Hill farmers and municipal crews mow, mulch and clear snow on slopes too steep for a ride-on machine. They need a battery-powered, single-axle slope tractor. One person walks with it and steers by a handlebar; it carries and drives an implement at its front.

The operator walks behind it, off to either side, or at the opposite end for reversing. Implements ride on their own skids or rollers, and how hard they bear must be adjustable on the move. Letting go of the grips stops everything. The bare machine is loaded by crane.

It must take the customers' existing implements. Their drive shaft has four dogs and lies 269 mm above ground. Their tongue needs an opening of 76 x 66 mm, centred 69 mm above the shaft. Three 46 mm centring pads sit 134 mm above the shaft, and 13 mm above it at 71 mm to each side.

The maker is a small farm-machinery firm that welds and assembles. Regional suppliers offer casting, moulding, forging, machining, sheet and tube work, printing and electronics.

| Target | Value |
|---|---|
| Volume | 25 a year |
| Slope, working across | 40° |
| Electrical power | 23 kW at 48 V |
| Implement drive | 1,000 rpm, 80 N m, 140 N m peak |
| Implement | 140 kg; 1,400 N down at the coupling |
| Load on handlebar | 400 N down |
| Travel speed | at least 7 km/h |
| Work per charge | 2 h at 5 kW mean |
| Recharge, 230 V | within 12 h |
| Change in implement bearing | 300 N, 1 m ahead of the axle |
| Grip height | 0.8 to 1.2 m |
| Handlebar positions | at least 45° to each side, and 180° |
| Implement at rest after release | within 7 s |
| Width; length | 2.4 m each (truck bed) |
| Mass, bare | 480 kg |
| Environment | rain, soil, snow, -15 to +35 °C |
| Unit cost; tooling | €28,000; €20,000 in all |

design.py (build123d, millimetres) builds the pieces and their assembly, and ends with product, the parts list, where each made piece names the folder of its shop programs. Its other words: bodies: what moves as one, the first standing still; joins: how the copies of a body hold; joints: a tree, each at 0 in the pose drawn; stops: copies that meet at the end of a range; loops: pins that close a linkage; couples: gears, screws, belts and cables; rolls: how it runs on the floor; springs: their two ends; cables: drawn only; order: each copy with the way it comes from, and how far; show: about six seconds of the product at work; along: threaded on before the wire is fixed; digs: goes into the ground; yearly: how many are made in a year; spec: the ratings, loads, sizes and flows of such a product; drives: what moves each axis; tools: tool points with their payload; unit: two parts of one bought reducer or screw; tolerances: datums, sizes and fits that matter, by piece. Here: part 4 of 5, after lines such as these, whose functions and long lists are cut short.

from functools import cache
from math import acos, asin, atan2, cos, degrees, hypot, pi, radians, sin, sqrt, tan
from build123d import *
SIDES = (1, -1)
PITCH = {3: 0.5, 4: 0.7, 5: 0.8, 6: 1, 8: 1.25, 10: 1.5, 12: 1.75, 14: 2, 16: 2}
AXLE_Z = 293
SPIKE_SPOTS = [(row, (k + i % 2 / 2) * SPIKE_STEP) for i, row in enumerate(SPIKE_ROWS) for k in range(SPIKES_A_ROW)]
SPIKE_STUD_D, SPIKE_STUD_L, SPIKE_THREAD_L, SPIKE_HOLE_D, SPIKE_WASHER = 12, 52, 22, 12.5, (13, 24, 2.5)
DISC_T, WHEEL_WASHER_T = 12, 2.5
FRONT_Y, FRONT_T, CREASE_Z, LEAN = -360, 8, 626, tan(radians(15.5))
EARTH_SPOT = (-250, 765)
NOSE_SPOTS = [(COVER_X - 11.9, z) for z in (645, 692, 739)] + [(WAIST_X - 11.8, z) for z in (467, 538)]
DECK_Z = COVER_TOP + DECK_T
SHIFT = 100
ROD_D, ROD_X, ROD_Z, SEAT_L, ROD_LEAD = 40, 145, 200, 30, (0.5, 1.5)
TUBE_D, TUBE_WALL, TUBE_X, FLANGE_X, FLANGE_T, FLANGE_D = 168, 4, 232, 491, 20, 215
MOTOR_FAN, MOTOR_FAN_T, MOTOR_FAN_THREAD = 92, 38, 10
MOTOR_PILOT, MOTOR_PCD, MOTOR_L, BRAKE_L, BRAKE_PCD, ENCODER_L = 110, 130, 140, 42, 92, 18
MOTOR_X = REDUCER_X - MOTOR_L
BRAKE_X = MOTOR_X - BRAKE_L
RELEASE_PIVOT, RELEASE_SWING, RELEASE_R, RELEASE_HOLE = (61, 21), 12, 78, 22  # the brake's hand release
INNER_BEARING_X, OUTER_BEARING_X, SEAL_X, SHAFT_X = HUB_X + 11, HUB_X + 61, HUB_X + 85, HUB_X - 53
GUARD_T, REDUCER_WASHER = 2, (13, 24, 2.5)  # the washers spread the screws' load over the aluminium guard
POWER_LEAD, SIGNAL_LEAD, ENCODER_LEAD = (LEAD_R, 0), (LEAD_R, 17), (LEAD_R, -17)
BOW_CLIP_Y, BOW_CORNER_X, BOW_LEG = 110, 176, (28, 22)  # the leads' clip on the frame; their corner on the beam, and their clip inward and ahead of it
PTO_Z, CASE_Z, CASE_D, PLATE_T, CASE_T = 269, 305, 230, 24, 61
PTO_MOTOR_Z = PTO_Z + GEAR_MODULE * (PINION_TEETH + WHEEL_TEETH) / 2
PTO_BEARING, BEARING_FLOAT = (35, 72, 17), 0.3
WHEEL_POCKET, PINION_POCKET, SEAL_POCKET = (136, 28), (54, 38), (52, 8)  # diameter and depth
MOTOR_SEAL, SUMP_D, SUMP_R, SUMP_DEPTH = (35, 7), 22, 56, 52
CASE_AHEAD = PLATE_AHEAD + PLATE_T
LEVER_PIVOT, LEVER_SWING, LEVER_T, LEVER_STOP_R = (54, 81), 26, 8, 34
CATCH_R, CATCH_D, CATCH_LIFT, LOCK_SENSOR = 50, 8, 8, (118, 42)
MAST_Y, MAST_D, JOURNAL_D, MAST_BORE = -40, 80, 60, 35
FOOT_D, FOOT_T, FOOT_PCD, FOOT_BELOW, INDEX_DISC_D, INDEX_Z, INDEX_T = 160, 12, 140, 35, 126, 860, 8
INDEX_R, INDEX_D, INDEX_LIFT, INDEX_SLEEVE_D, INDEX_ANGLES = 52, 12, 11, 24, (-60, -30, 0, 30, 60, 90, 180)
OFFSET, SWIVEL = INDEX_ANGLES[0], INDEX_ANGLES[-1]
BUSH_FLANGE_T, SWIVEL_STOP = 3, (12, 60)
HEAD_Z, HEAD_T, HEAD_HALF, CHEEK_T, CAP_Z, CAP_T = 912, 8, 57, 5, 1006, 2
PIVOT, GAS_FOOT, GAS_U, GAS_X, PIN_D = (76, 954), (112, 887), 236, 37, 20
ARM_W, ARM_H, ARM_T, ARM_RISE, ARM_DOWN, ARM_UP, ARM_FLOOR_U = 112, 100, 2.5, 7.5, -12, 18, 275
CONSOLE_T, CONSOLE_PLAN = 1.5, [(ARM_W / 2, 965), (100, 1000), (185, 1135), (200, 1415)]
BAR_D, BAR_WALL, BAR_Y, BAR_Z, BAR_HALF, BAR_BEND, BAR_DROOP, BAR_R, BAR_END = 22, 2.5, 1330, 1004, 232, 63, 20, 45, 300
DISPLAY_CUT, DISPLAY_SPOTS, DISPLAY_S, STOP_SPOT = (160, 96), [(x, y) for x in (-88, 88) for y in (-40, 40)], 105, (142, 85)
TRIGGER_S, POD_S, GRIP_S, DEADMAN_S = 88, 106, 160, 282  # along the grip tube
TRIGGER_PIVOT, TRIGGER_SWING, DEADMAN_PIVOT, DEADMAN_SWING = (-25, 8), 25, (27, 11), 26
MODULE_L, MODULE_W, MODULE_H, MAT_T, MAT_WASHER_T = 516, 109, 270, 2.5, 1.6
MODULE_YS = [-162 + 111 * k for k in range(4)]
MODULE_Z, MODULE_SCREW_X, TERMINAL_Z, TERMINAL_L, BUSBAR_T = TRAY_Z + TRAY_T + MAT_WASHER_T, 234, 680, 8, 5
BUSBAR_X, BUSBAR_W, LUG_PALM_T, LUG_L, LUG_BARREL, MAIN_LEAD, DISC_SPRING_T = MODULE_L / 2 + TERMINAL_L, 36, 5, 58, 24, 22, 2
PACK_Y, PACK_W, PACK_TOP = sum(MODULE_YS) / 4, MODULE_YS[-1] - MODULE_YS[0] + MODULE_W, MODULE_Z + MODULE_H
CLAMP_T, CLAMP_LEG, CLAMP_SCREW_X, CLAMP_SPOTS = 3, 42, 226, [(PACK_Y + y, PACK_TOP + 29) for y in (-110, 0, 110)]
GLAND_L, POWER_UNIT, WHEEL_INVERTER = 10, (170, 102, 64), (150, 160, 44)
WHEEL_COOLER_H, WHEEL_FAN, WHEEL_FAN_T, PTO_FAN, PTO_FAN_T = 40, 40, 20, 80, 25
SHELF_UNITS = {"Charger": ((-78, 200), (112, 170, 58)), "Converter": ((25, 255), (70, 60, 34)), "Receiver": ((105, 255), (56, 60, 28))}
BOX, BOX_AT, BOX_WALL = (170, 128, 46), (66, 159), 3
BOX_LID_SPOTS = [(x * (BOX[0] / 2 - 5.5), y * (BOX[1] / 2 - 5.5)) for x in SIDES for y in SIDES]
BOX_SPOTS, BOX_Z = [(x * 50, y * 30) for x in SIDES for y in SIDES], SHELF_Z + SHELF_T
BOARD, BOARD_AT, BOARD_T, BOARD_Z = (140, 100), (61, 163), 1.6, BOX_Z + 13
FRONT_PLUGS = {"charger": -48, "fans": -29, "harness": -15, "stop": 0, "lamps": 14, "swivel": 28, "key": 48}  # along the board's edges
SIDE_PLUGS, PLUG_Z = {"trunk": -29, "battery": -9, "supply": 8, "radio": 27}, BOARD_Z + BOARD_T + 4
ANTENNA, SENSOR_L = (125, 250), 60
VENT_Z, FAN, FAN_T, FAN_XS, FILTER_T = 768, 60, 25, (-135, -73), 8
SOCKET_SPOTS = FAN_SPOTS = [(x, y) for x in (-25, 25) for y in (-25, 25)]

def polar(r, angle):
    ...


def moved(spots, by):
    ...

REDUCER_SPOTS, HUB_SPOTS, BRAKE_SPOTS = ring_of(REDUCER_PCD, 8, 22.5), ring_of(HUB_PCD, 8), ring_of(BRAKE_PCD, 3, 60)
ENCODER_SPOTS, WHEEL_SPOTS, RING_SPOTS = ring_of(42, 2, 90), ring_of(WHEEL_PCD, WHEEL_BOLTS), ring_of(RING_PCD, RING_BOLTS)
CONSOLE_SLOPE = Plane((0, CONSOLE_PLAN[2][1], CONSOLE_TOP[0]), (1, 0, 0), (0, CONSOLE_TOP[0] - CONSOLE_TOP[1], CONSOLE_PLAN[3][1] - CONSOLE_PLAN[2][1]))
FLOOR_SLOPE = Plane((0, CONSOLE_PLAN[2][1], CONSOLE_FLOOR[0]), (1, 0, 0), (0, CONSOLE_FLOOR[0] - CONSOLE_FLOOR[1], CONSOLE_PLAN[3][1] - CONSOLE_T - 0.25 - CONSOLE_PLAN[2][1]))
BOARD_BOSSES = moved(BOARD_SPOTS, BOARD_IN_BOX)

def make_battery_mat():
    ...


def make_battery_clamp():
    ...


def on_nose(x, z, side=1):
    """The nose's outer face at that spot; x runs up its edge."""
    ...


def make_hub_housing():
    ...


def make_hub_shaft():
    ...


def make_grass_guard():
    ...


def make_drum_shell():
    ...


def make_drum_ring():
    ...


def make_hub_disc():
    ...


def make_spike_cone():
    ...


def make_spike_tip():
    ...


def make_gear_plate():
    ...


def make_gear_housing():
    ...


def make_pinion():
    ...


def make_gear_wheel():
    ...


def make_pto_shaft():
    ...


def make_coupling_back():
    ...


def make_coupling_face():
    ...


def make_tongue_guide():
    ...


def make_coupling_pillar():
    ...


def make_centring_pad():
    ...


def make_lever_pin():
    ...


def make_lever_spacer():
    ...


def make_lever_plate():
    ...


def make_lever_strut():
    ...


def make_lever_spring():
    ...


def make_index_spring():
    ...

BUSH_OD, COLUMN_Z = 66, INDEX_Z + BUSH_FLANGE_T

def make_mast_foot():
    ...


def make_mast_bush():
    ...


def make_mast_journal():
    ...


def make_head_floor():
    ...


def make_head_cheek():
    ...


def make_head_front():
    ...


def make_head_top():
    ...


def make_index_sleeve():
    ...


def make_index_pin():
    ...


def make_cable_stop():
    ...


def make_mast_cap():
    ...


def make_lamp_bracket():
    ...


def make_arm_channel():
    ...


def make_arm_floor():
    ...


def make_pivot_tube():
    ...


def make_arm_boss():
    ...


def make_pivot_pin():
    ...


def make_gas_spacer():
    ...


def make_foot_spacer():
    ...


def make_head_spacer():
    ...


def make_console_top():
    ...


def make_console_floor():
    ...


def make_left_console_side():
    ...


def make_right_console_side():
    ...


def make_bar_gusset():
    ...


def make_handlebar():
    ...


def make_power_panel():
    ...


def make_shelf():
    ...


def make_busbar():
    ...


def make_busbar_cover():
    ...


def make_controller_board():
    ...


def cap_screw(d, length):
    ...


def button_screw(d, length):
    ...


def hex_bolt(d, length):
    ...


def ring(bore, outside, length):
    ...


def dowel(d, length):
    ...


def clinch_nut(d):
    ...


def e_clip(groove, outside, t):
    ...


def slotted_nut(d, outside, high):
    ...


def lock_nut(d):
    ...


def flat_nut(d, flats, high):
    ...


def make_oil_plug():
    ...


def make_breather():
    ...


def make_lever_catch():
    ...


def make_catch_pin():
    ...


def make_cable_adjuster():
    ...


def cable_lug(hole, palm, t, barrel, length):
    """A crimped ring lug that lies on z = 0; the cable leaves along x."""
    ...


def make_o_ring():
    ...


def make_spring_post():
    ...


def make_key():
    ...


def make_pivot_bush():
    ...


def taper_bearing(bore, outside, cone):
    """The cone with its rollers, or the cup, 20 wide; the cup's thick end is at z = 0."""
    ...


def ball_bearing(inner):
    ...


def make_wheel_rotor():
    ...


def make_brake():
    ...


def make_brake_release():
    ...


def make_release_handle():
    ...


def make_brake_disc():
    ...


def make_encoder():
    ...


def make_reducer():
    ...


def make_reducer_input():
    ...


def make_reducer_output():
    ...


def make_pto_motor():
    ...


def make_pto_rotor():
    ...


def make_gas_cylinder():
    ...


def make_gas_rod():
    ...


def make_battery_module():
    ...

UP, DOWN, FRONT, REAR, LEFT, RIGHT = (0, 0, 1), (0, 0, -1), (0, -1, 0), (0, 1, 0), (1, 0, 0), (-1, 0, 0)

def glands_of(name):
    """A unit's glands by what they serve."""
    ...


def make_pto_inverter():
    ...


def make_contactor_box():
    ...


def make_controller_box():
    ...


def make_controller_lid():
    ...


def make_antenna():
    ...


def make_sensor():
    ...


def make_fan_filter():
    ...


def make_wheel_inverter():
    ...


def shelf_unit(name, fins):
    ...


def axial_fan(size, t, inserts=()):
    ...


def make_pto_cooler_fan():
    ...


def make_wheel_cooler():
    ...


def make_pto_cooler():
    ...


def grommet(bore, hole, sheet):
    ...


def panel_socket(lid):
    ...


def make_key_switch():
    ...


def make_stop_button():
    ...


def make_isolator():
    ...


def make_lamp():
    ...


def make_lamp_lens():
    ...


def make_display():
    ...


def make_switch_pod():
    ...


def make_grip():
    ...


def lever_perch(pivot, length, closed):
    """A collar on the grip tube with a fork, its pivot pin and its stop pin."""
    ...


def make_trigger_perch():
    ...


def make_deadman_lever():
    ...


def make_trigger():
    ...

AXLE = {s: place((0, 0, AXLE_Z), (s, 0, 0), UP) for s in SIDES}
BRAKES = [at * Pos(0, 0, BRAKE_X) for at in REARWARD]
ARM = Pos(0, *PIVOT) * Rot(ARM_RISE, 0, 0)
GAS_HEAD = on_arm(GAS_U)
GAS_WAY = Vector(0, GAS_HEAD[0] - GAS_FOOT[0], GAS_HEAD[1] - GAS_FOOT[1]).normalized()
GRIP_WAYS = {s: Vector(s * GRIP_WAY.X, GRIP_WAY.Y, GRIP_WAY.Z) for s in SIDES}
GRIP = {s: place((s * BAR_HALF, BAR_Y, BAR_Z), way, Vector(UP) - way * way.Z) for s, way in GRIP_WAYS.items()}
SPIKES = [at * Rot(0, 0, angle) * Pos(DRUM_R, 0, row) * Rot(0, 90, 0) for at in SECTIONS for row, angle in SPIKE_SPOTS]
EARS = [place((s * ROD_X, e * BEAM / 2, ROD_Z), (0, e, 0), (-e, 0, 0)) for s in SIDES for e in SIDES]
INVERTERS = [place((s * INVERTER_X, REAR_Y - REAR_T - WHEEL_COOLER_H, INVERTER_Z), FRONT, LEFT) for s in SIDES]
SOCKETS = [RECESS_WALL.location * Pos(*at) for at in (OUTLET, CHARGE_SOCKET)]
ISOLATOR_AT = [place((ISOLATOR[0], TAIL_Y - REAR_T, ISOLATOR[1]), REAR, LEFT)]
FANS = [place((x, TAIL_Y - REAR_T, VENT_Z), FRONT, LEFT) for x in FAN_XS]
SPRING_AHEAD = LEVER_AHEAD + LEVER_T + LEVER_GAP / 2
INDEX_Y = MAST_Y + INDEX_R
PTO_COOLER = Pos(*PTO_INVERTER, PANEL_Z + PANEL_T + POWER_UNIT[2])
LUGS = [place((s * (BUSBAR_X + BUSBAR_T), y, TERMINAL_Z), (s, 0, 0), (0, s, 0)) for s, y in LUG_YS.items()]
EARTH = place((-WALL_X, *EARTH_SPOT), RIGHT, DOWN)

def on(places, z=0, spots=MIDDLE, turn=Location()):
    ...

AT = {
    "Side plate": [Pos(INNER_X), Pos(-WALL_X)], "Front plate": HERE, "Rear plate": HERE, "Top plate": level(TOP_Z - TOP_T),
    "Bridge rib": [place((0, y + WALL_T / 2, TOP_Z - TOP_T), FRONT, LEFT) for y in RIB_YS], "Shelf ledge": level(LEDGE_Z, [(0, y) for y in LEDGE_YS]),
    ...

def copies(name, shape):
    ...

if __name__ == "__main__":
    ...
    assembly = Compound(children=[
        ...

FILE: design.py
        *copies("Wheel rotor", make_wheel_rotor()),  # Wheel rotor
        *copies("Motor screw", cap_screw(8, 160)),  # Motor screw
        *copies("Brake", make_brake()),  # Brake
        *copies("Brake disc", make_brake_disc()),  # Brake disc
        *copies("Brake release", make_brake_release()),  # Brake release
        *copies("Release handle", make_release_handle()),  # Release handle
        *copies("Brake screw", cap_screw(6, 50)),  # Brake screw
        *copies("Encoder", make_encoder()),  # Encoder
        *copies("Encoder screw", cap_screw(4, 20)),  # Encoder screw
        *copies("Reducer", make_reducer()),  # Reducer
        *copies("Reducer input", make_reducer_input()),  # Reducer input
        *copies("Reducer output", make_reducer_output()),  # Reducer output
        *copies("Grass guard", make_grass_guard()),  # Grass guard
        *copies("Reducer washer", ring(*REDUCER_WASHER)),  # Reducer washer
        *copies("Reducer screw", cap_screw(12, 35)),  # Reducer screw
        *copies("Hub housing", make_hub_housing()),  # Hub housing
        *copies("Hub O-ring", make_o_ring()),  # Hub O-ring
        *copies("Hub screw", cap_screw(10, 30)),  # Hub screw
        *copies("Inner cup", taper_bearing(45, 75, False)),  # Inner cup
        *copies("Inner cone", taper_bearing(45, 75, True)),  # Inner cone
        *copies("Outer cup", taper_bearing(50, 80, False)),  # Outer cup
        *copies("Outer cone", taper_bearing(50, 80, True)),  # Outer cone
        *copies("Hub seal", ring(60, 85, 10)),  # Hub seal
        *copies("Hub shaft", make_hub_shaft()),  # Hub shaft
        *copies("Hub nut", slotted_nut(40, 58, 9)),  # Hub nut
        *copies("Drum shell", make_drum_shell()),  # Drum shell
        *copies("Hub disc", make_hub_disc()),  # Hub disc
        *copies("Wheel washer", ring(15, 28, WHEEL_WASHER_T)),  # Wheel washer
        *copies("Wheel bolt", hex_bolt(14, 30)),  # Wheel bolt
        *copies("Drum ring", make_drum_ring()),  # Drum ring
        *copies("Inner ring", make_drum_ring()),  # Inner ring
        *copies("Ring bolt", hex_bolt(10, 35)),  # Ring bolt
        *copies("Ring nut", lock_nut(10)),  # Ring nut
        *copies("Spike cone", make_spike_cone()),  # Spike cone
        *copies("Spike tip", make_spike_tip()),  # Spike tip
        *copies("Spike washer", ring(*SPIKE_WASHER)),  # Spike washer
        *copies("Spike nut", lock_nut(SPIKE_STUD_D)),  # Spike nut
        *copies("Gear plate", make_gear_plate()),  # Gear plate
        *copies("Mount screw", cap_screw(12, 30)),  # Mount screw
        *copies("Gear dowel", dowel(8, 24)),  # Gear dowel
        *copies("PTO motor", make_pto_motor()),  # PTO motor
        *copies("PTO rotor", make_pto_rotor()),  # PTO rotor
        *copies("Motor seal", ring(25, *MOTOR_SEAL)),  # Motor seal
        *copies("Screw seal", ring(8.7, 14, 1)),  # Screw seal
        *copies("PTO motor screw", cap_screw(8, 35)),  # PTO motor screw
        *copies("Pinion", make_pinion()),  # Pinion
        *copies("Pinion washer", ring(6.4, 28, 2)),  # Pinion washer
        *copies("Pinion screw", cap_screw(6, 16)),  # Pinion screw
        *copies("PTO shaft", make_pto_shaft()),  # PTO shaft
        *copies("Gear wheel", make_gear_wheel()),  # Gear wheel
        *copies("Gear key", make_key()),  # Gear key
        *copies("PTO bearing", ball_bearing(False)),  # PTO bearing
        *copies("PTO bearing ring", ball_bearing(True)),  # PTO bearing ring
        *copies("Gear housing", make_gear_housing()),  # Gear housing
        *copies("PTO seal", ring(PTO_BEARING[0], *SEAL_POCKET)),  # PTO seal
        *copies("Gear housing screw", cap_screw(8, 70)),  # Gear housing screw
        *copies("Breather", make_breather()),  # Breather
        *copies("Oil plug", make_oil_plug()),  # Oil plug
        *copies("Coupling dowel", dowel(8, 20)),  # Coupling dowel
        *copies("Coupling back", make_coupling_back()),  # Coupling back
        *copies("Tongue guide", make_tongue_guide()),  # Tongue guide
        *copies("Coupling pillar", make_coupling_pillar()),  # Coupling pillar
        *copies("Coupling face", make_coupling_face()),  # Coupling face
        *copies("Centring pad", make_centring_pad()),  # Centring pad
        *copies("Coupling screw", cap_screw(12, 70)),  # Coupling screw
        *copies("Lever pin", make_lever_pin()),  # Lever pin
        *copies("Lever dowel", dowel(8, 28)),  # Lever dowel
        *copies("Spring post", make_spring_post()),  # Spring post
        *copies("Lever strut", make_lever_strut()),  # Lever strut
        *copies("Lever spacer", make_lever_spacer()),  # Lever spacer
        *copies("Lever plate", make_lever_plate()),  # Lever plate
        *copies("Lever spring", make_lever_spring()),  # Lever spring
        *copies("Lever catch", make_lever_catch()),  # Lever catch
        *copies("Catch pin", make_catch_pin()),  # Catch pin
        *copies("Lock sensor", make_sensor()),  # Lock sensor
        *copies("Swivel sensor", make_sensor()),  # Swivel sensor
        *copies("Sensor nut", flat_nut(8, 13, 4)),  # Sensor nut
        *copies("Sensor grommet", grommet(4, 10, FRONT_T)),  # Sensor grommet
        *copies("Mast foot", make_mast_foot()),  # Mast foot
        *copies("Foot screw", cap_screw(8, 20)),  # Foot screw
        *copies("Swivel stop", dowel(*SWIVEL_STOP)),  # Swivel stop
        *copies("Mast bush", make_mast_bush()),  # Mast bush
        *copies("Mast journal", make_mast_journal()),  # Mast journal
        *copies("Mast nut", slotted_nut(60, 80, 11)),  # Mast nut
        *copies("Head floor", make_head_floor()),  # Head floor
        *copies("Head cheek", make_head_cheek()),  # Head cheek
        *copies("Head front", make_head_front()),  # Head front
        *copies("Head top", make_head_top()),  # Head top
        *copies("Index sleeve", make_index_sleeve()),  # Index sleeve
        *copies("Index pin", make_index_pin()),  # Index pin
        *copies("Index spring", make_index_spring()),  # Index spring
        *copies("Index clip", e_clip(4, 9, 0.7)),  # Index clip
        *copies("Cable stop", make_cable_stop()),  # Cable stop
        *copies("Cable adjuster", make_cable_adjuster()),  # Cable adjuster
        *copies("Adjuster nut", flat_nut(6, 10, 3)),  # Adjuster nut
        *copies("Mast cap", make_mast_cap()),  # Mast cap
        *copies("Cap screw", button_screw(5, 8)),  # Cap screw
        *copies("Lamp bracket", make_lamp_bracket()),  # Lamp bracket
        *copies("Bracket screw", button_screw(5, 8)),  # Bracket screw
        *copies("Lamp", make_lamp()),  # Lamp
        *copies("Lamp lens", make_lamp_lens()),  # Lamp lens
        *copies("Lamp screw", button_screw(8, 16)),  # Lamp screw
        *copies("Arm channel", make_arm_channel()),  # Arm channel
        *copies("Arm floor", make_arm_floor()),  # Arm floor
        *copies("Pivot tube", make_pivot_tube()),  # Pivot tube
        *copies("Arm boss", make_arm_boss()),  # Arm boss
        *copies("Pivot bush", make_pivot_bush()),  # Pivot bush
        *copies("Pivot pin", make_pivot_pin()),  # Pivot pin
        *copies("Pin washer", ring(8.4, 28, 2)),  # Pin washer
        *copies("Pin screw", button_screw(8, 16)),  # Pin screw
        *copies("Gas cylinder", make_gas_cylinder()),  # Gas cylinder
        *copies("Gas rod", make_gas_rod()),  # Gas rod
        *copies("Gas spacer", make_gas_spacer()),  # Gas spacer
        *copies("Foot spacer", make_foot_spacer()),  # Foot spacer
        *copies("Head spacer", make_head_spacer()),  # Head spacer
        *copies("Console top", make_console_top()),  # Console top
        *copies("Console floor", make_console_floor()),  # Console floor
        *copies("Left console side", make_left_console_side()),  # Left console side
        *copies("Right console side", make_right_console_side()),  # Right console side
        *copies("Bar gusset", make_bar_gusset()),  # Bar gusset
        *copies("Handlebar", make_handlebar()),  # Handlebar
        *copies("Display", make_display()),  # Display
        *copies("Display nut", clinch_nut(4)),  # Display nut
        *copies("Display screw", cap_screw(4, 12)),  # Display screw
        *copies("Stop button", make_stop_button()),  # Stop button
        *copies("Button nut", ring(22, 29, 6)),  # Button nut
        *copies("Trigger perch", make_trigger_perch()),  # Trigger perch
        *copies("Trigger", make_trigger()),  # Trigger
        *copies("Switch pod", make_switch_pod()),  # Switch pod
        *copies("Grip", make_grip()),  # Grip
        *copies("Dead-man switch", lever_perch(DEADMAN_PIVOT, 22, True)),  # Dead-man switch
        *copies("Dead-man lever", make_deadman_lever()),  # Dead-man lever
        *copies("Battery mat", make_battery_mat()),  # Battery mat
        *copies("Mat washer", ring(8.4, 16, MAT_WASHER_T)),  # Mat washer
        *copies("Battery module", make_battery_module()),  # Battery module
        *copies("Module screw", hex_bolt(8, 16)),  # Module screw
        *copies("Battery clamp", make_battery_clamp()),  # Battery clamp
        *copies("Clamp nut", clinch_nut(6)),  # Clamp nut
        *copies("Clamp screw", button_screw(8, 16)),  # Clamp screw
        *copies("Clamp wall screw", button_screw(6, 12)),  # Clamp wall screw
        *copies("Busbar", make_busbar()),  # Busbar
        *copies("Terminal washer", ring(8.4, 18, DISC_SPRING_T)),  # Terminal washer
        *copies("Terminal screw", hex_bolt(8, 20)),  # Terminal screw
        *copies("Cable lug", cable_lug(8.4, 32, LUG_PALM_T, LUG_BARREL, LUG_L)),  # Cable lug
        *copies("Lug washer", ring(8.4, 18, DISC_SPRING_T)),  # Lug washer
        *copies("Lug screw", hex_bolt(8, 25)),  # Lug screw
        *copies("Busbar cover", make_busbar_cover()),  # Busbar cover
        *copies("Earth nut", clinch_nut(6)),  # Earth nut
        *copies("Earth lug", cable_lug(6.4, 12, 1, 5, 20)),  # Earth lug
        *copies("Earth screw", button_screw(6, 10)),  # Earth screw
        *copies("Power panel", make_power_panel()),  # Power panel
        *copies("Panel nut", clinch_nut(6)),  # Panel nut
        *copies("Panel screw", button_screw(6, 16)),  # Panel screw
        *copies("PTO inverter", make_pto_inverter()),  # PTO inverter
        *copies("PTO cooler", make_pto_cooler()),  # PTO cooler
        *copies("PTO cooler fan", make_pto_cooler_fan()),  # PTO cooler fan
        *copies("Cooler screw", cap_screw(5, 16)),  # Cooler screw
        *copies("Contactor box", make_contactor_box()),  # Contactor box
        *copies("Power unit screw", button_screw(5, 12)),  # Power unit screw
        *copies("Wheel cooler", make_wheel_cooler()),  # Wheel cooler
        *copies("Wheel cooler fan", axial_fan(WHEEL_FAN, WHEEL_FAN_T)),  # Wheel cooler fan
        *copies("Wheel inverter", make_wheel_inverter()),  # Wheel inverter
        *copies("Inverter screw", button_screw(6, 55)),  # Inverter screw
        *copies("Shelf", make_shelf()),  # Shelf
        *copies("Shelf screw", button_screw(6, 10)),  # Shelf screw
        *copies("Charger", shelf_unit("Charger", 9)),  # Charger
        *copies("Converter", shelf_unit("Converter", 6)),  # Converter
        *copies("Receiver", shelf_unit("Receiver", 0)),  # Receiver
        *copies("Shelf unit screw", button_screw(4, 10)),  # Shelf unit screw
        *copies("Controller box", make_controller_box()),  # Controller box
        *copies("Controller board", make_controller_board()),  # Controller board
        *copies("Board screw", cap_screw(3, 6)),  # Board screw
        *copies("Controller lid", make_controller_lid()),  # Controller lid
        *copies("Box lid screw", button_screw(4, 12)),  # Box lid screw
        *copies("Antenna", make_antenna()),  # Antenna
        *copies("Antenna nut", flat_nut(12, 17, 4)),  # Antenna nut
        *copies("Outlet", panel_socket(True)),  # Outlet
        *copies("Charge socket", panel_socket(False)),  # Charge socket
        *copies("Socket nut", clinch_nut(4)),  # Socket nut
        *copies("Socket screw", button_screw(4, 10)),  # Socket screw
        *copies("Key switch", make_key_switch()),  # Key switch
        *copies("Isolator", make_isolator()),  # Isolator
        *copies("Isolator screw", button_screw(5, 12)),  # Isolator screw
        *copies("Fan", axial_fan(FAN, FAN_T, FAN_SPOTS)),  # Fan
        *copies("Fan filter", make_fan_filter()),  # Fan filter
        *copies("Fan screw", button_screw(4, 20)),  # Fan screw
        *copies("Lamp grommet", grommet(5, 10, CHEEK_T)),  # Lamp grommet
        *copies("Console grommet", grommet(22, 30, CONSOLE_T)),  # Console grommet
        *copies("Bar grommet", grommet(5, 10, BAR_WALL)),  # Bar grommet
    ])


# ---------------------------------------------------------------- the product

S235, S355, ALLOY, CASE_STEEL = "mild steel S235", "structural steel S355", "alloy steel 42CrMo4", "case-hardening steel 16MnCr5"
STAINLESS, ALU, ALU_SHEET, ACETAL = "stainless steel 304", "aluminium 6061-T6", "aluminium 5052-H32", "acetal (POM)"
DARK, BLACK, PALE, GREY, ZINC, BLACK_UNIT = "#2a2e31 paint", "#141518 paint", "#c9cbc4 paint", "#b4b6b6 paint", "zinc steel", "#303236 paint"
ACTUATOR = "linear actuator 48 V 400 W, 6 kN, holds 18 kN with its load brake, 220 mm, with CAN driver, position sensor and limit switches, IP66"
WHEEL_MOTOR = "permanent-magnet motor 48 V 4 kW, 15 N m rated up to 2550 rpm, 23 N m peak, 3600 rpm at most, ribbed for forced air, with thermistor, IP67"
PTO_MOTOR = "permanent-magnet motor 48 V 9 kW, 15 kW peak, 3000 rpm, 29 N m rated and 48 N m peak, with encoder, thermistor and its own 25 W blower fan, IP67"
BRAKE = "spring-applied brake 48 V 25 W, 20 N m, with latching hand release and its switch, IP66"
REDUCER = "planetary reducer 45:1, 1000 N m, output spline socket JIS D 2001 38x23x1.5, greased for life"
CATCH, SENSOR = "sprung index plunger M16x1.5 with 8 mm pin", "inductive sensor M8x1 12 V, PNP, IP67"
ENCLOSURE = "enclosure 170x128x49 with sealed lid and split cable entries, IP66"
LAMP, GAS_SPRING = "LED work lamp 12 V 18 W, IP67", "rigid-locking gas spring 700 N, locks 10 kN, 40 mm stroke, with Bowden release"
WHEEL_COOLER_UNIT, PTO_COOLER_UNIT = "finned heat sink 150x160x40 with three fans 48 V 3 W, IP68", "finned heat sink 112x102x80 with fan 48 V 12 W, IP68"
TRIGGER, DEADMAN = "clamp-on Bowden lever with return spring", "clamp-on dead-man switch, two contacts 12 V 3 A, with sprung lever, IP67"


def made(name, material, finish, **more):
    return {"folder": name.lower().replace(" ", "_"), "material": material, "finish": finish, **more}


def bought(name, grams=None, finish=None, material=None, threads=None):
    return {key: value for key, value in dict(bought=name, grams=grams, finish=finish, material=material, threads=threads).items() if value}


def thread(d, start, length, at=(0, 0, 0), way=UP, male=False, pitch=None):
    ends = [tuple(Vector(at) + Vector(way) * s) for s in (start, start + length)]
    return {"male": male, "d": d, "pitch": pitch or PITCH[d], "from": ends[0], "to": ends[1]}


def tapped(d, spots, z, depth):
    return [thread(d, z, depth, (*spot, 0)) for spot in spots]


MODULE_THREADS = [t for s in SIDES for t in (thread(8, 0, 16, (s * MODULE_SCREW_X, 0, 0)), thread(8, MODULE_H, -16, (s * CLAMP_SCREW_X, 0, 0)),
                                             thread(8, MODULE_L / 2 + TERMINAL_L, -16, (0, 0, TERMINAL_Z - MODULE_Z), (s, 0, 0)))]
BOX_THREADS = tapped(4, BOX_SPOTS, 0, 8) + tapped(4, BOX_LID_SPOTS, BOX[2], -12) + tapped(3, BOARD_BOSSES, BOARD_Z - BOX_Z, -7)


def every(*names):
    return [f"{name}-{k + 1}" for name in names for k in range(len(AT[name]))]


def share(k, parts, *names):
    """The k-th of so many equal shares of each piece's copies."""
    return [copy for name in names for copy in every(name)[k * len(AT[name]) // parts:(k + 1) * len(AT[name]) // parts]]


def side(s, *names):
    return share(SIDES.index(s), 2, *names)


def joined(how, host, guests):
    return [[guest, host, how] for guest in guests]


def paired(how, hosts, guests):
    return [[guest, host, how] for host, guest in zip(every(hosts), every(guests))]


def put(what, *way):
    """A step: the copies, then a direction and a travel for each straight move from their place outward."""
    step = {"put": every(what) if what in list(AT) else [what] if isinstance(what, str) else what}
    moves = [Vector(direction).normalized() * travel for direction, travel in zip(way[::2], way[1::2])]
    if len(moves) == 1:
        step.update({"from": tuple(moves[0].normalized()), "travel": way[1]})
    elif moves:
        step["path"] = [tuple(move) for move in moves]
    return step


def group(name, steps, *way):
    return [{"group": name, "steps": steps}, put("@" + name, *way)]


def axis_of(at):
    return Plane(at).z_dir


def from_axle(at):
    return Vector(0, at.position.Y, at.position.Z - AXLE_Z)


NAMED, COVERS = {1: "left", -1: "right"}, {1: "Left cover", -1: "Right cover"}
OUT, IN = {s: (s, 0, 0) for s in SIDES}, {s: (-s, 0, 0) for s in SIDES}
SLOPE_OUT, ARM_BELOW = CONSOLE_SLOPE.z_dir, -axis_of(ARM)

BODIES = {
    "frame": ["Front plate-1"],
    "carrier": every("Axle beam", "Carrier ear", "Carrier lug", "Tube end", "Motor tube", "Drive flange", "Bush housing", "Slide bush", "Wiper", "Bush housing screw",
                     "Actuator rod", "Wheel motor", "Motor screw", "Brake", "Brake screw", "Encoder", "Encoder screw", "Reducer", "Grass guard", "Reducer washer", "Reducer screw",
                     "Hub housing", "Hub O-ring", "Hub screw", "Inner cup", "Outer cup", "Hub seal", "Power grommet", "Housing flange", "Housing washer",
                     "Tube hood", "Motor fan", "Motor fan screw") + ["Clevis pin-2", "Clevis clip-2"],
    **{f"{NAMED[s]} drum": side(s, "Hub shaft", "Hub nut", "Inner cone", "Outer cone", "Reducer output", "Drum shell", "Hub disc", "Wheel bolt", "Drum ring", "Ring bolt",
                                "Ring nut", "Wheel washer", "Spike cone", "Spike tip", "Spike washer", "Spike nut", "Inner ring") for s in SIDES},
    **{f"{NAMED[s]} brake release": side(s, "Brake release", "Release handle") for s in SIDES},
    **{f"{NAMED[s]} rotor": side(s, "Wheel rotor", "Brake disc", "Reducer input") for s in SIDES},
    "pto": every("PTO shaft", "Gear wheel", "Gear key", "PTO bearing ring"),
    "pto rotor": every("PTO rotor", "Pinion", "Pinion washer", "Pinion screw"),
    "coupling lever": every("Lever strut", "Lever spacer", "Lever plate"), "lever catch": ["Catch pin-1"],
    "head": every("Mast journal", "Mast nut", "Head floor", "Head cheek", "Head front", "Head top", "Index sleeve", "Index spring", "Mast cap", "Cap screw", "Lamp bracket",
                  "Bracket screw", "Lamp", "Lamp lens", "Lamp screw", "Lamp grommet", "Cable stop", "Cable adjuster", "Adjuster nut", "Foot spacer")
            + [copy for k in (0, 1) for copy in share(k, 3, "Pivot pin", "Pin washer", "Pin screw")] + share(0, 2, "Gas spacer"),
    "index pin": every("Index pin", "Index clip"),
    "arm": every("Arm channel", "Arm floor", "Pivot tube", "Arm boss", "Pivot bush", "Console top", "Console floor", "Left console side", "Right console side", "Handlebar",
                 "Bar gusset", "Display", "Display nut", "Display screw", "Stop button", "Button nut", "Trigger perch", "Switch pod", "Grip", "Dead-man switch", "Console grommet", "Bar grommet")
           + share(2, 3, "Pivot pin", "Pin washer", "Pin screw") + share(1, 2, "Gas spacer") + every("Head spacer"),
    **{f"{NAMED[s]} {name.lower()}": side(s, name) for s in SIDES for name in ("Gas cylinder", "Gas rod")},
    **{f"{NAMED[s]} dead-man": side(s, "Dead-man lever") for s in SIDES},
    **{f"{NAMED[s]} trigger": side(s, "Trigger") for s in SIDES},
}

# Welds are MIG fillets in steel and TIG seams in aluminium. Screws that carry no current go in with thread locker.
JOINS = [
    *[j for plate in every("Side plate") for j in joined("weld", plate, every("Front plate", "Rear plate", "Top plate", "Battery tray", "Bridge rib", "Front rib", "Shelf ledge"))],
    *joined("weld", "Top plate-1", every("Bridge rib", "Eye boss")), *joined("weld", "Front plate-1", every("Recess cheek", "Frame lug", "Front rib", "Rod seat")),
    *joined("weld", "Recess pan-1", every("Recess cheek")), *[j for s in SIDES for j in joined("press", *side(s, "Sill"), side(s, "Sill nut"))],
    *[j for s in SIDES for j in joined("weld", *side(s, "Side plate"), side(s, "Cover post")) + joined("press", *side(s, "Side plate"), side(s, "Skid nut", "Service nut", "Clamp nut"))],
    *[j for s, name in COVERS.items() for j in joined("weld", f"{name}-1", every(f"{name} tail") + side(s, "Nose tab"))], *paired("press", "Nose tab", "Nose nut"),
    *joined("weld", "Lid-1", every("Lid rib")), ["Lid gasket-1", "Top plate-1", "glue"], *joined("press", "Top plate-1", every("Deck dowel")),
    *[j for s in SIDES for j in joined("press", *side(s, "Guide rod"), side(s, "Stop buffer"))],
    *joined("weld", "Axle beam-1", every("Carrier ear", "Carrier lug", "Tube end")), *paired("weld", "Tube end", "Motor tube"), *paired("weld", "Motor tube", "Drive flange"),
    *paired("weld", "Motor tube", "Tube hood"), *paired("press", "Tube end", "Power grommet"),
    *[j for s in SIDES for j in joined("press", *side(s, "Bush housing"), side(s, "Slide bush", "Wiper"))],
    *[j for name in ("Inner cup", "Outer cup", "Hub seal") for j in paired("press", "Hub housing", name)], *paired("press", "Hub shaft", "Outer cone"),
    *[j for k, s in enumerate(SIDES) for shell, names in ((1, ("Hub disc", "Inner ring")), (2, ("Drum ring",))) for j in joined("weld", f"Drum shell-{2 * k + shell}", side(s, *names))],
    *joined("press", "Gear plate-1", every("Gear dowel", "Motor seal")), *joined("press", "Gear housing-1", every("PTO seal", "Coupling dowel")),
    *joined("press", "PTO shaft-1", every("PTO bearing ring", "Gear wheel")), ["Tongue guide-1", "Coupling back-1", "weld"], *joined("press", "Coupling back-1", every("Lever dowel", "Spring post")),
    *[j for plate in ("Lever strut-1", "Lever plate-1") for j in joined("weld", plate, every("Lever spacer"))],
    *joined("press", "Mast foot-1", every("Mast bush", "Swivel stop")), *joined("weld", "Head floor-1", every("Mast journal", "Head cheek", "Index sleeve", "Cable stop")),
    *[j for cheek in every("Head cheek") for j in joined("weld", cheek, every("Head front", "Head top"))], ["Index sleeve-1", "Mast journal-1", "weld"],
    *joined("weld", "Arm channel-1", every("Arm floor", "Pivot tube", "Arm boss", "Console top")), ["Console floor-1", "Arm floor-1", "weld"], *joined("press", "Pivot tube-1", every("Pivot bush")),
    *[j for wall in every("Left console side", "Right console side", "Bar gusset") for j in joined("weld", wall, every("Console top", "Console floor", "Handlebar"))],
    *joined("press", "Console top-1", every("Display nut")),
    *joined("clamp", "Handlebar-1", every("Trigger perch", "Switch pod", "Dead-man switch")), *joined("press", "Handlebar-1", every("Grip", "Bar grommet")),
    *joined("press", "Power panel-1", every("Panel nut")), *paired("snap", "Busbar", "Busbar cover"), *joined("press", "Recess pan-1", every("Socket nut")),
    ["Earth nut-1", "Side plate-2", "press"], ["Key switch-1", "Recess pan-1", "snap"],
]


def hinge(name, parent, at, axis, **more):
    return {"name": name, "type": "hinge", "on": parent, "moves": name, "at": at, "axis": axis, **more}

def grip_hinge(s, name, start, pivot, swing, pair):
    at = Plane(GRIP[s] * Pos(pivot[0], 0, start + pivot[1]))
    # No catch holds these levers: a spring inside the bought unit returns them
    return hinge(f"{NAMED[s]} {name}", "arm", at.origin, at.y_dir, range=[0, swing], holds_by=side(s, *pair))


JOINTS = [
    {"name": "axle shift", "type": "slide", "on": "frame", "moves": "carrier", "at": (0, 0, ROD_Z), "axis": FRONT, "range": [-SHIFT, SHIFT]},
    *[hinge(f"{NAMED[s]} drum", "carrier", (s * OUTER_BEARING_X, 0, AXLE_Z), LEFT) for s in SIDES],
    *[hinge(f"{NAMED[s]} rotor", "carrier", (s * MOTOR_X, 0, AXLE_Z), LEFT) for s in SIDES],
    hinge("pto", "frame", (0, -CASE_AHEAD, PTO_Z), REAR), hinge("pto rotor", "frame", (0, FRONT_Y, PTO_MOTOR_Z), REAR),
    hinge("coupling lever", "frame", (LEVER_PIVOT[0], -SPRING_AHEAD, CASE_Z + LEVER_PIVOT[1]), FRONT, range=[0, LEVER_SWING],
          after={"lever catch": CATCH_LIFT}, holds_by=["Catch pin-1", "Lever strut-1"]),
    {"name": "lever catch", "type": "slide", "on": "frame", "moves": "lever catch", "at": AT["Catch pin"][0].position, "axis": REAR, "range": [0, CATCH_LIFT],
     "holds_by": ["Lever catch-1", "Catch pin-1"]},
    *[hinge(f"{NAMED[s]} brake release", "carrier", (at * Pos(RELEASE_PIVOT[0], 0, RELEASE_PIVOT[1])).position, Plane(at).y_dir, range=[0, RELEASE_SWING],
            holds_by=side(s, "Brake", "Brake release")) for s, at in zip(SIDES, BRAKES)],
    {**hinge("head", "frame", (0, MAST_Y, INDEX_Z), UP, range=[OFFSET, SWIVEL], after={"left trigger": TRIGGER_SWING}, holds_by=["Index pin-1", "Mast foot-1"]), "name": "handlebar swivel"},
    {"name": "index pin", "type": "slide", "on": "head", "moves": "index pin", "at": (0, INDEX_Y, COLUMN_Z), "axis": UP, "range": [0, INDEX_LIFT]},
    {**hinge("arm", "head", (0, *PIVOT), LEFT, range=[ARM_DOWN, ARM_UP], after={"right trigger": TRIGGER_SWING}, holds_by=["Gas cylinder-1", "Gas rod-1"]), "name": "handlebar height"},
    *[hinge(f"{NAMED[s]} gas cylinder", "arm", (s * GAS_X, *GAS_HEAD), LEFT) for s in SIDES],
    *[{"name": f"{NAMED[s]} gas rod", "type": "slide", "on": f"{NAMED[s]} gas cylinder", "moves": f"{NAMED[s]} gas rod", "at": (s * GAS_X, *GAS_FOOT), "axis": -GAS_WAY} for s in SIDES],
    *[grip_hinge(s, "dead-man", DEADMAN_S, DEADMAN_PIVOT, DEADMAN_SWING, ("Dead-man switch", "Dead-man lever")) for s in SIDES],
    *[grip_hinge(s, "trigger", TRIGGER_S, TRIGGER_PIVOT, TRIGGER_SWING, ("Trigger perch", "Trigger")) for s in SIDES],
]


def frame_steps():
    return [
        put("Side plate-1"), put("Front plate", FRONT, 100), put("Rear plate", REAR, 100), put("Battery tray", RIGHT, 600), put("Shelf ledge", RIGHT, 100),
        put("Bridge rib", RIGHT, 100), put("Front rib", RIGHT, 100), put("Side plate-2", RIGHT, 100), put("Recess cheek", REAR, 60, UP, 250),
        *group("recess", [put("Recess pan"), put("Socket nut", REAR, 20)], UP, 220), *group("top", [put("Top plate"), put("Eye boss", DOWN, 40)], UP, 60),
        put("Rod seat", REAR, 10, DOWN, 120), put("Frame lug", REAR, 10, DOWN, 120),
        *[step for s in SIDES for step in (put(side(s, "Cover post"), OUT[s], 80), put(side(s, "Skid nut"), IN[s], 10, DOWN, 120),
                                          put(side(s, "Service nut"), IN[s], 10, REAR, 250, DOWN, 280), put(side(s, "Clamp nut"), IN[s], 10, DOWN, 100, OUT[s], 60))],
        put("Earth nut", LEFT, 10, DOWN, 100, RIGHT, 60),
    ]


def electric_steps():
    """The fuses are reached with the left cover off. For a module the machine hangs by its eyes, and both covers, busbars and clamps and one drum come off."""
    panel_steps = [put("Power panel"), put("Panel nut", REAR, 20), put(every("PTO inverter", "Contactor box"), UP, 60), put("Power unit screw", DOWN, 30),
                   put(every("PTO cooler", "PTO cooler fan"), UP, 40), put("Cooler screw", UP, 100)]
    shelf_steps = [put("Shelf"), put(every(*SHELF_UNITS, "Controller box"), UP, 40), put("Shelf unit screw", DOWN, 30), put("Controller board", UP, 60), put("Board screw", UP, 60),
                   put("Controller lid", UP, 30), put("Box lid screw", UP, 40)]
    return [
        put("Earth lug", RIGHT, 20), put("Earth screw", RIGHT, 30), put(every("Outlet", "Charge socket", "Key switch"), FRONT, 150), put("Socket screw", FRONT, 150),
        put("Isolator", FRONT, 120, UP, 170), put("Isolator screw", REAR, 30), put("Fan", FRONT, 60, LEFT, 15, UP, 90), put("Fan filter", REAR, 20), put("Fan screw", REAR, 30),
        *group("power panel", panel_steps, UP, 15, REAR, 80, LEFT, 500), put("Panel screw", FRONT, 30),
        *[put(side(s, "Wheel cooler", "Wheel cooler fan"), FRONT, 60, DOWN, 350) for s in SIDES], put("Wheel inverter", FRONT, 60, DOWN, 350), put("Inverter screw", REAR, 70),
        *group("shelf", shelf_steps, UP, 120), put("Shelf screw", UP, 120),
        put("Battery mat", UP, 2, LEFT, 600), put("Mat washer", UP, 5, LEFT, 600), put("Battery module", UP, 2, LEFT, 600), put("Module screw", DOWN, 40),
        *[put(side(s, "Battery clamp"), OUT[s], 80) for s in SIDES], put("Clamp screw", UP, 100),
        *[put(side(s, name), OUT[s], 70) for s in SIDES
          for name in ("Clamp wall screw", "Busbar", "Terminal washer", "Terminal screw", "Cable lug", "Lug washer", "Lug screw", "Busbar cover")],
    ]


def pto_steps():
    """The wheel and both bearings are pressed on the shaft at the bench. It then slides into the plate, and the housing slides over it."""
    bearing = lambda k: [f"PTO bearing-{k}", f"PTO bearing ring-{k}"]
    back = [put("Coupling back"), put("Tongue guide", FRONT, 40), put(every("Lever dowel", "Spring post"), FRONT, 50), put(every("Lever catch", "Catch pin"), REAR, 30),
            put("Lock sensor", REAR, 20), put("Sensor nut-1", REAR, 70)]
    lever = [put("Lever strut"), put("Lever spacer", FRONT, 30), put("Lever plate", FRONT, 30)]
    return [
        *group("gear plate", [put("Gear plate"), put("Gear dowel", FRONT, 40)], FRONT, 50), put("Mount screw", REAR, 90, DOWN, 250),
        put(every("PTO motor", "PTO rotor"), REAR, 130, DOWN, 350), put("Screw seal", FRONT, 30), put("PTO motor screw", FRONT, 60), put("Motor seal", FRONT, 50),
        put("Pinion", FRONT, 50), put("Pinion washer", FRONT, 30), put("Pinion screw", FRONT, 40),
        *group("pto shaft", [put("PTO shaft"), put("Gear key", UP, 30), put("Gear wheel", REAR, 60), put(bearing(1), REAR, 40), put(bearing(2), FRONT, 100)], FRONT, 80),
        put("Gear housing", FRONT, 130), put("PTO seal", FRONT, 70), put("Gear housing screw", FRONT, 100), put("Coupling dowel", FRONT, 60),
        *[put(plug, axis_of(at), 30) for plug, at in zip(every("Oil plug", "Breather"), AT["Oil plug"] + AT["Breather"])], put("Sensor grommet", FRONT, 30),
        *group("coupling back", back, FRONT, 90),
        put("Lever pin", FRONT, 60), *group("coupling lever", lever, FRONT, 60), put("Lever spring", LEFT, 80), put("Coupling pillar", FRONT, 60),
        put("Coupling face", FRONT, 40), put("Centring pad", FRONT, 30), put("Coupling screw", FRONT, 100),
    ]


def carrier_steps():
    """The flanges go on finger-tight. The housings' are tightened with the carrier run to the front, the rods' with it run to the rear."""
    steps = [put("Axle beam"), put("Carrier lug", REAR, 60), put(every("Carrier ear")[::2], REAR, 40), put(every("Carrier ear")[1::2], FRONT, 40)]
    steps += [put(side(s, name), OUT[s], 60) for s in SIDES for name in ("Tube end", "Motor tube", "Drive flange")] + [put("Tube hood", UP, 40)]
    steps += [put(side(s, name), OUT[s], 300) for s in SIDES for name in ("Motor fan", "Motor fan screw")] + [put("Bush housing", REAR, 200)]
    steps += [put(share(k, 4, name), axis_of(ear), 80) for k, ear in enumerate(EARS) for name in ("Slide bush", "Wiper", "Housing flange", "Housing washer", "Bush housing screw")]
    return [
        put("Rod flange", FRONT, 10, DOWN, 120), put("Rod flange washer", REAR, 20), put("Rod flange screw", REAR, 40),
        put("Stop sleeve", REAR, 5, DOWN, 120), put("Stop buffer", DOWN, 120), *group("carrier", steps, DOWN, 320), put("Guide rod", REAR, 660), put("Rod screw", FRONT, 40),
        put(every("Actuator", "Actuator rod"), DOWN, 120), put("Clevis pin", RIGHT, 55, DOWN, 100), put("Clevis clip", DOWN, 100),
    ]


def skid_steps():
    """The belly is closed once the drives' leads are plugged in."""
    sills = [step for s in SIDES for step in (*group(f"{NAMED[s]} sill", [put(side(s, "Sill")), put(side(s, "Sill nut"), IN[s], 20)], UP, 80), put(side(s, "Sill screw"), OUT[s], 30))]
    return [*group("skid", [put("Skid plate"), *sills], DOWN, 120), *[put(side(s, name), OUT[s], 30) for s in SIDES for name in ("Skid screw", "Service cover", "Service screw")]]


def drive_steps(s):
    one, out, back = lambda *names: side(s, *names), OUT[s], IN[s]
    hub = [put(one("Hub housing")), put(one("Outer cup", "Outer cone"), out, 70), put(one("Hub seal"), out, 40), put(one("Inner cup", "Inner cone"), back, 70),
           put(one("Hub O-ring"), back, 30)]
    drive = [put(one("Reducer", "Reducer input", "Reducer output")), put(one("Wheel motor", "Wheel rotor"), back, 60), put(one("Motor screw"), back, 190),
             put(one("Brake", "Brake disc", "Brake release"), back, 70), put(one("Brake screw"), back, 70), put(one("Encoder"), back, 30), put(one("Encoder screw"), back, 40)]
    hub += [put(one("Hub shaft"), out, 190), put(one("Hub nut"), back, 90)]
    return [*group(f"{NAMED[s]} drive", drive, out, 260), put(one("Release handle"), REAR, 40), put(one("Power grommet"), back, 150, FRONT, 110, DOWN, 260),
            put(one("Grass guard"), out, 90), put(one("Reducer washer"), out, 90), put(one("Reducer screw"), out, 100),
            *group(f"{NAMED[s]} hub", hub, out, 90), *[put(screw, out, 40, from_axle(at), 60) for screw, at in zip(one("Hub screw"), on([AXLE[s]], 0, HUB_SPOTS))]]


def section_steps(k):
    """A drum section: welded and coated, then spiked."""
    # The rolled shell is strapped round its rings and disc before its seam is welded; here they are pushed in
    s, inner, count = SIDES[k // 2], k % 2 == 0, len(SPIKE_SPOTS)
    rings = side(s, "Drum ring")
    steps = [put(f"Drum shell-{k + 1}")]
    steps += [put(side(s, "Hub disc"), OUT[s], 30), put(side(s, "Inner ring"), IN[s], 30)] if inner else [put(rings[0], IN[s], 30), put(rings[1], OUT[s], 80)]
    for angle in sorted({angle for _, angle in SPIKE_SPOTS}):
        line = [k * count + i for i, spot in enumerate(SPIKE_SPOTS) if spot[1] == angle]
        way = axis_of(SPIKES[line[0]])
        steps += [put([f"{name}-{i + 1}" for i in line], way * out, 60) for name, out in (("Spike cone", 1), ("Spike tip", 1), ("Spike washer", -1), ("Spike nut", -1))]
    return steps


def drum_steps(s):
    k = 2 * SIDES.index(s)
    nuts = [put(nut, IN[s], 22, -from_axle(at), 60, IN[s], 340) for nut, at in zip(side(s, "Ring nut"), on([AXLE[s]], 0, RING_SPOTS))]
    bolts = [put(bolt, OUT[s], 40, -from_axle(at), 60, OUT[s], 360) for bolt, at in zip(side(s, "Ring bolt"), on([AXLE[s]], 0, RING_SPOTS))]
    drum = [*section_steps(k), *group(f"{NAMED[s]} outer section", section_steps(k + 1), OUT[s], 60), *bolts, *nuts]
    return [*group(f"{NAMED[s]} drum", drum, OUT[s], 400), put(side(s, "Wheel washer"), OUT[s], 360), put(side(s, "Wheel bolt"), OUT[s], 380)]


def cover_steps():
    shells = []
    for s, name in COVERS.items():
        steps = [put(name), put(f"{name} tail", REAR, 60), put(side(s, "Nose tab"), FRONT, 40)]
        ways = [on_nose(*spot, s).z_dir for spot in NOSE_SPOTS]
        steps += [put(nut, -way, 4, IN[s], 150) for nut, way in zip(side(s, "Nose nut"), ways)]
        steps += [put(f"{name} nose", FRONT, 60), *[put(screw, way, 20) for screw, way in zip(side(s, "Nose screw"), ways)]]
        shells += [*group(name.lower(), steps, OUT[s], 150), put(side(s, "Cover screw"), OUT[s], 70)]
    lid = [put("Lid"), put("Lid rib", DOWN, 30), put("Antenna", UP, 30), put("Antenna nut", DOWN, 30)]
    return [*shells, put("Lid gasket", UP, 20), put("Deck dowel", UP, 20), put("Deck", UP, 20), *group("lid", lid, UP, 40), put("Deck screw", UP, 30), put("Lifting eye", UP, 40)]


def handlebar_steps():
    head = [put("Mast journal"), put("Head floor", UP, 30), put("Index sleeve", REAR, 40), put("Head front", UP, 40), *[put(side(s, "Head cheek"), OUT[s], 30) for s in SIDES],
            put("Head top", UP, 30), put("Cable stop", UP, 100), *[put(side(s, "Lamp grommet"), OUT[s], 20) for s in SIDES],
            put("Adjuster nut-1", UP, 80), put("Cable adjuster", UP, 80), put("Adjuster nut-2", DOWN, 6, FRONT, 25, UP, 100),
            put("Index spring", DOWN, 180), put("Index pin", DOWN, 200), put("Index clip", RIGHT, 15, UP, 110)]
    mast = [put("Mast foot"), put("Mast bush-1", UP, 50), put("Mast bush-2", DOWN, 50), put("Swivel stop", UP, 70), put("Sensor nut-2", FRONT, 50),
            put("Swivel sensor", DOWN, 90), *group("head", head, UP, 140), put("Mast nut", DOWN, 40)]
    arm = [put("Arm channel"), put("Pivot tube", LEFT, 140), put("Arm floor", ARM_BELOW, 30), *[put(side(s, "Arm boss"), OUT[s], 20) for s in SIDES], put("Console top", REAR, 60),
           put("Left console side", DOWN, 160), put("Right console side", DOWN, 160), put("Bar gusset", DOWN, 160), put("Handlebar", DOWN, 90),
           put("Display nut", -SLOPE_OUT, 120), put("Console floor", DOWN, 90), put("Console grommet", -FLOOR_SLOPE.z_dir, 20),
           *[put(side(s, "Bar grommet"), FRONT, 15, IN[s], 60, -CONSOLE_SLOPE.y_dir, 96, SLOPE_OUT, 90) for s in SIDES],
           *[put(side(s, "Pivot bush"), OUT[s], 40) for s in SIDES], put("Stop button", SLOPE_OUT, 60),
           put("Button nut", -SLOPE_OUT, 38, RIGHT, STOP_SPOT[0], SLOPE_OUT, 90), put("Display", SLOPE_OUT, 60), put("Display screw", SLOPE_OUT, 30),
           *[put(side(s, *names), GRIP_WAYS[s], 240) for s in SIDES for names in (("Trigger perch", "Trigger"), ("Switch pod",), ("Grip",), ("Dead-man switch", "Dead-man lever"))]]
    pin = lambda k: [put(f"Pivot pin-{k}", RIGHT, 150), put(f"Pin washer-{k}", LEFT, 20), put(f"Pin screw-{k}", LEFT, 30)]
    arm += [*[put(side(s, "Gas cylinder", "Gas rod"), ARM_BELOW, 90) for s in SIDES], put(share(1, 2, "Gas spacer") + every("Head spacer"), ARM_BELOW, 90), *pin(3)]
    return [
        *group("mast", mast, UP, 90), put("Foot screw", UP, 200), *group("arm", arm, REAR, 100, UP, 200), *pin(1),
        put(share(0, 2, "Gas spacer") + every("Foot spacer"), DOWN, 20, REAR, 300), *pin(2), put("Mast cap", UP, 100), put("Cap screw", UP, 30),
        *[step for s in SIDES for step in (put(side(s, "Lamp bracket"), OUT[s], 30), put(side(s, "Bracket screw"), OUT[s], 40), put(side(s, "Lamp", "Lamp lens"), OUT[s], 30),
                                           put(side(s, "Lamp screw"), IN[s], 30, UP, 60))],
    ]


# ---------------------------------------------------------------- cables
# The ties that hold each run and the plugs at its ends are not drawn

def run(body, d, *corners):
    """Points and directions of a cable that is clipped to one body along these corners, each as round as its legs allow."""
    points = [Vector(p) for p in corners]
    legs = [b - a for a, b in zip(points, points[1:])]
    half = [0, *(tan(radians(u.get_angle(v) / 2)) + 1e-6 for u, v in zip(legs, legs[1:])), 0]
    through = [(points[0], legs[0])]
    for k in range(1, len(legs)):
        back = half[k] * min(6 * d, legs[k - 1].length / (half[k - 1] + half[k]), legs[k].length / (half[k] + half[k + 1]))
        u, v = legs[k - 1].normalized(), legs[k].normalized()
        crown = [(points[k] + (v - u) * (back / 2 / (1 + 1 / hypot(1, half[k]))), u + v)] if half[k] > 0.3 else []
        through += [(points[k] - u * back, u), *crown, (points[k] + v * back, v)]
    through.append((points[-1], legs[-1]))
    return [[body, tuple(p), tuple(way.normalized())] for k, (p, way) in enumerate(through) if k == 0 or (p - through[k - 1][0]).length > 0.5]


def cable(d, *runs, finish="black rubber"):
    """Each run is a body and its corners; the cable hangs free from one run to the next."""
    return {"d": d, "finish": finish, "through": [point for body, *corners in runs for point in run(body, d, *corners)]}


def fixed(d, *corners, **look):
    return cable(d, ("frame", *corners), **look)


def local(at, *point):
    return (at * Pos(*point)).position


def leaves(name, use, straight, copy=0):
    """The mouth of a gland, and the corner that lies so far before it."""
    plane, _ = glands_of(name)[use]
    return [local(AT[name][copy] * plane.location, 0, 0, GLAND_L + s) for s in (0, straight)]


def enters(*gland):
    return leaves(*gland)[::-1]


def to_plug(name, straight, beside=0):
    """A corner so far before the controller's box, the box's wall, and the board's edge."""
    if name in FRONT_PLUGS:
        wall = BOX_AT[1] - BOX[1] / 2
        return [(BOARD_AT[0] + FRONT_PLUGS[name] + beside, y, PLUG_Z) for y in (wall - straight, wall, BOARD_AT[1] - BOARD[1] / 2)]
    wall = BOX_AT[0] + BOX[0] / 2
    return [(x, BOARD_AT[1] + SIDE_PLUGS[name], PLUG_Z) for x in (wall + straight, wall, BOARD_AT[0] + BOARD[0] / 2)]


def power_cables():
    (plus, minus), red = (local(at, LUG_L, 0, LUG_BARREL / 2) for at in LUGS), {"finish": "red rubber"}
    lower, upper = (local(ISOLATOR_AT[0], 46, 14 * s, -28) for s in SIDES)
    socket = lambda k, back, up=0: local(SOCKETS[k], 0, up, -40 - back)
    motor = AT["PTO motor"][0]
    return [
        fixed(MAIN_LEAD, plus, (plus.X, lower.Y, TERMINAL_Z), lower, **red),
        fixed(MAIN_LEAD, upper, (290, upper.Y, 714), (290, -259, 716), *enters("Contactor box", "plus", 128), **red),
        fixed(MAIN_LEAD, minus, (minus.X, -289, TERMINAL_Z), *enters("Contactor box", "minus", 80)),
        *[fixed(15, *leaves("Contactor box", f"pto {pole}", 73), *enters("PTO inverter", pole, 73), **look) for pole, look in (("plus", red), ("minus", {}))],
        *[fixed(11, *leaves("PTO inverter", f"phase {k}", 40), *[local(motor, x, -20, -110 - 20 * k) for x in (-165, -101)], finish="orange rubber") for k in range(3)],
        fixed(16, *leaves("Contactor box", "left", 80), (153, -140, 435), (112, 30, 435), *enters("Wheel inverter", "supply", 60, 0)),
        fixed(16, *leaves("Contactor box", "right", 80), (125, -140, 435), (100, -60, 435), (-105, 20, 435), *enters("Wheel inverter", "supply", 60, 1)),
        fixed(13, socket(0, 0, -9), socket(0, 54, -9), (187, -140, 743), (165, -288, 745), (160, -287, 610), *enters("Contactor box", "outlet plus", 40), **red),
        fixed(13, socket(0, 0, 9), socket(0, 52, 9), (187, -142, 766), (168, -304, 762), (165, -303, 632), *enters("Contactor box", "outlet minus", 55)),
        fixed(4, socket(1, 0, -12), socket(1, 26, -12), (-165, -168, 745), (-165, -235, 745), (-165, EARTH_SPOT[0], 700), local(EARTH, 65, 0, 2.5), local(EARTH, 20, 0, 2.5), finish="green rubber"),
        fixed(9, socket(1, 0), socket(1, 25), (-80, -140, 742), *enters("Charger", "in", 150)),
        fixed(9, *leaves("Charger", "out", 75), (150, 10, 749), (150, -60, 728), (148, -305, 728), *enters("Contactor box", "charger", 60)),
        fixed(7, *leaves("Converter", "in", 36), (184, 331, 775), (184, 115, 775), (184, 60, 738), (188, -150, 726), (188, -300, 726), (180, -330, 600),
              *enters("Contactor box", "converter", 35)),
    ]


def drum_cables(s):
    """Each inverter drives the drum across from it. The leads hang free from a clip just before the inverter to one on the beam, in a forward bow that is their slack
    for the shift; the right drum's hang above the left drum's."""
    inverter, clip_z = SIDES.index(-s), 383 - 3 * s
    lead = lambda spot, x: local(AXLE[s], *spot, x)
    span = lambda d, use, x, spot, *inside: cable(d, ("frame", *leaves("Wheel inverter", use, 25, inverter), (-s * x, BOW_CLIP_Y, clip_z)),
                                                  ("carrier", lead(spot, BOW_CORNER_X) - (s * BOW_LEG[0], BOW_LEG[1], 0), lead(spot, BOW_CORNER_X), *inside))
    encoder_x, inward = BRAKE_X - ENCODER_L / 2, 27 / hypot(*ENCODER_LEAD)
    return [
        span(18, f"motor {-s}", 166, POWER_LEAD, lead(POWER_LEAD, MOTOR_X - 16)), span(7, "signal", 125, SIGNAL_LEAD, lead(SIGNAL_LEAD, MOTOR_X - 10)),
        span(5, f"motor {s}", 78, ENCODER_LEAD, lead(ENCODER_LEAD, TUBE_X), lead(ENCODER_LEAD, encoder_x), lead([inward * v for v in ENCODER_LEAD], encoder_x)),
        cable(4, ("carrier", lead(polar(54, 184), MOTOR_X - 25), lead(polar(69, 184), MOTOR_X - 25), lead(polar(69, 184), MOTOR_X))),
        cable(3, ("carrier", lead((MOTOR_FAN / 2, 27), TUBE_X + 25), lead((60, 27), TUBE_X + 25), lead((60, 27), MOTOR_X))),
    ]


def signal_cables():
    socket = lambda k, beside, out: (MODULE_L / 2 + 9 + out, MODULE_YS[k] + beside, MODULE_Z + 192)
    key, motor = lambda back: local(AT["Key switch"][0], 0, 0, -30 - back), AT["PTO motor"][0]
    actuator, tail = lambda up: local(AT["Actuator"][0], 72, -32 - up, 44), lambda name, back: local(AT[name][0], 0, 0, -SENSOR_L - back)
    return [
        fixed(9, *leaves("Contactor box", "trunk", 35), (138, -245, 610), (138, -245, 742), (138, -150, 735), (172, 40, 742), *to_plug("trunk", 28)),
        fixed(6, *leaves("Contactor box", "pto bus", 18), (70, -234, 575), (-20, -234, 575), *enters("PTO inverter", "bus", 18)),
        fixed(6, *leaves("Contactor box", "bus", 35), (104, -225, 405), (174, -150, 438), (174, 95, 438), *enters("Wheel inverter", "bus 1", 30, 0)),
        fixed(6, *leaves("Wheel inverter", "bus -1", 25, 0), *enters("Wheel inverter", "bus 1", 25, 1)),
        fixed(6, local(motor, -84, -45, -130), local(motor, -84, -70, -130), (-150, -240, 275), (-180, -257, 380), *enters("PTO inverter", "signal", 30)),
        fixed(8, actuator(0), actuator(22), (112, -290, 290), *enters("Contactor box", "actuator", 50)),
        *[fixed(5, socket(k, 6, 0), socket(k, 6, 20), socket(k + 1, -6, 20), socket(k + 1, -6, 0)) for k in range(len(MODULE_YS) - 1)],
        fixed(5, socket(3, 6, 0), socket(3, 6, 20), (287, 268, 645), (215, 268, 668), (182, 268, 668), (186, 250, 745), *to_plug("battery", 36)),
        fixed(6, *leaves("Converter", "out", 28), (179, 323, 753), *to_plug("supply", 28)), fixed(5, *leaves("Receiver", "out", 17), (170, 312, 753), *to_plug("radio", 19)),
        fixed(3, (*ANTENNA, DECK_Z - 12), (*ANTENNA, 778), (100, 318, 778), *enters("Receiver", "in", 16)),
        fixed(5, *leaves("Charger", "bus", 30), *to_plug("charger", 20)),
        fixed(4, tail("Swivel sensor", 0), tail("Swivel sensor", 45), (60, -70, 735), (85, 20, 738), *to_plug("swivel", 27)),
        fixed(4, tail("Lock sensor", 0), tail("Lock sensor", 48), tail("Lock sensor", 70), *enters("Contactor box", "lock", 50)),
        *[fixed(3, local(at, -24, -24, FAN_T), local(at, -24, -24, FAN_T + 12), (-165 - 4 * k, 285, 745), (-165 - 4 * k, 60, 742), *to_plug("fans", 32 - 4 * k, 1.5 - 3 * k)) for k, at in enumerate(FANS)],
        *[fixed(3, local(at, 15, -80, 22), local(at, 15, -92, 22), local(at, 15, -92, 0)) for at in INVERTERS],
        fixed(3, *[local(PTO_COOLER, -72, y, z) for y, z in ((51, -15), (63, -15), (63, 15), (PTO_FAN / 2, 15))]),
        fixed(6, key(0), key(40), (90, -100, 730), (105, 0, 728), *to_plug("key", 30)),
    ]


def up_the_mast(plug, d, angle, beside=0):
    """From the board into the journal's bore, where it lies straight at the middle of the swivel; and its corner in the head."""
    (x, y), (top_x, top_y) = (moved([polar(9, a)], (0, MAST_Y))[0] for a in (angle + (OFFSET + SWIVEL) / 2, angle))
    low = PACK_TOP + d / 2 + 1
    return ("frame", *to_plug(plug, 30, beside)[::-1], (x + 5, y + 60, low), (x, y, low), (x, y, low + 45)), [(top_x, top_y, HEAD_Z - 12), (top_x, top_y, HEAD_Z + 22)]
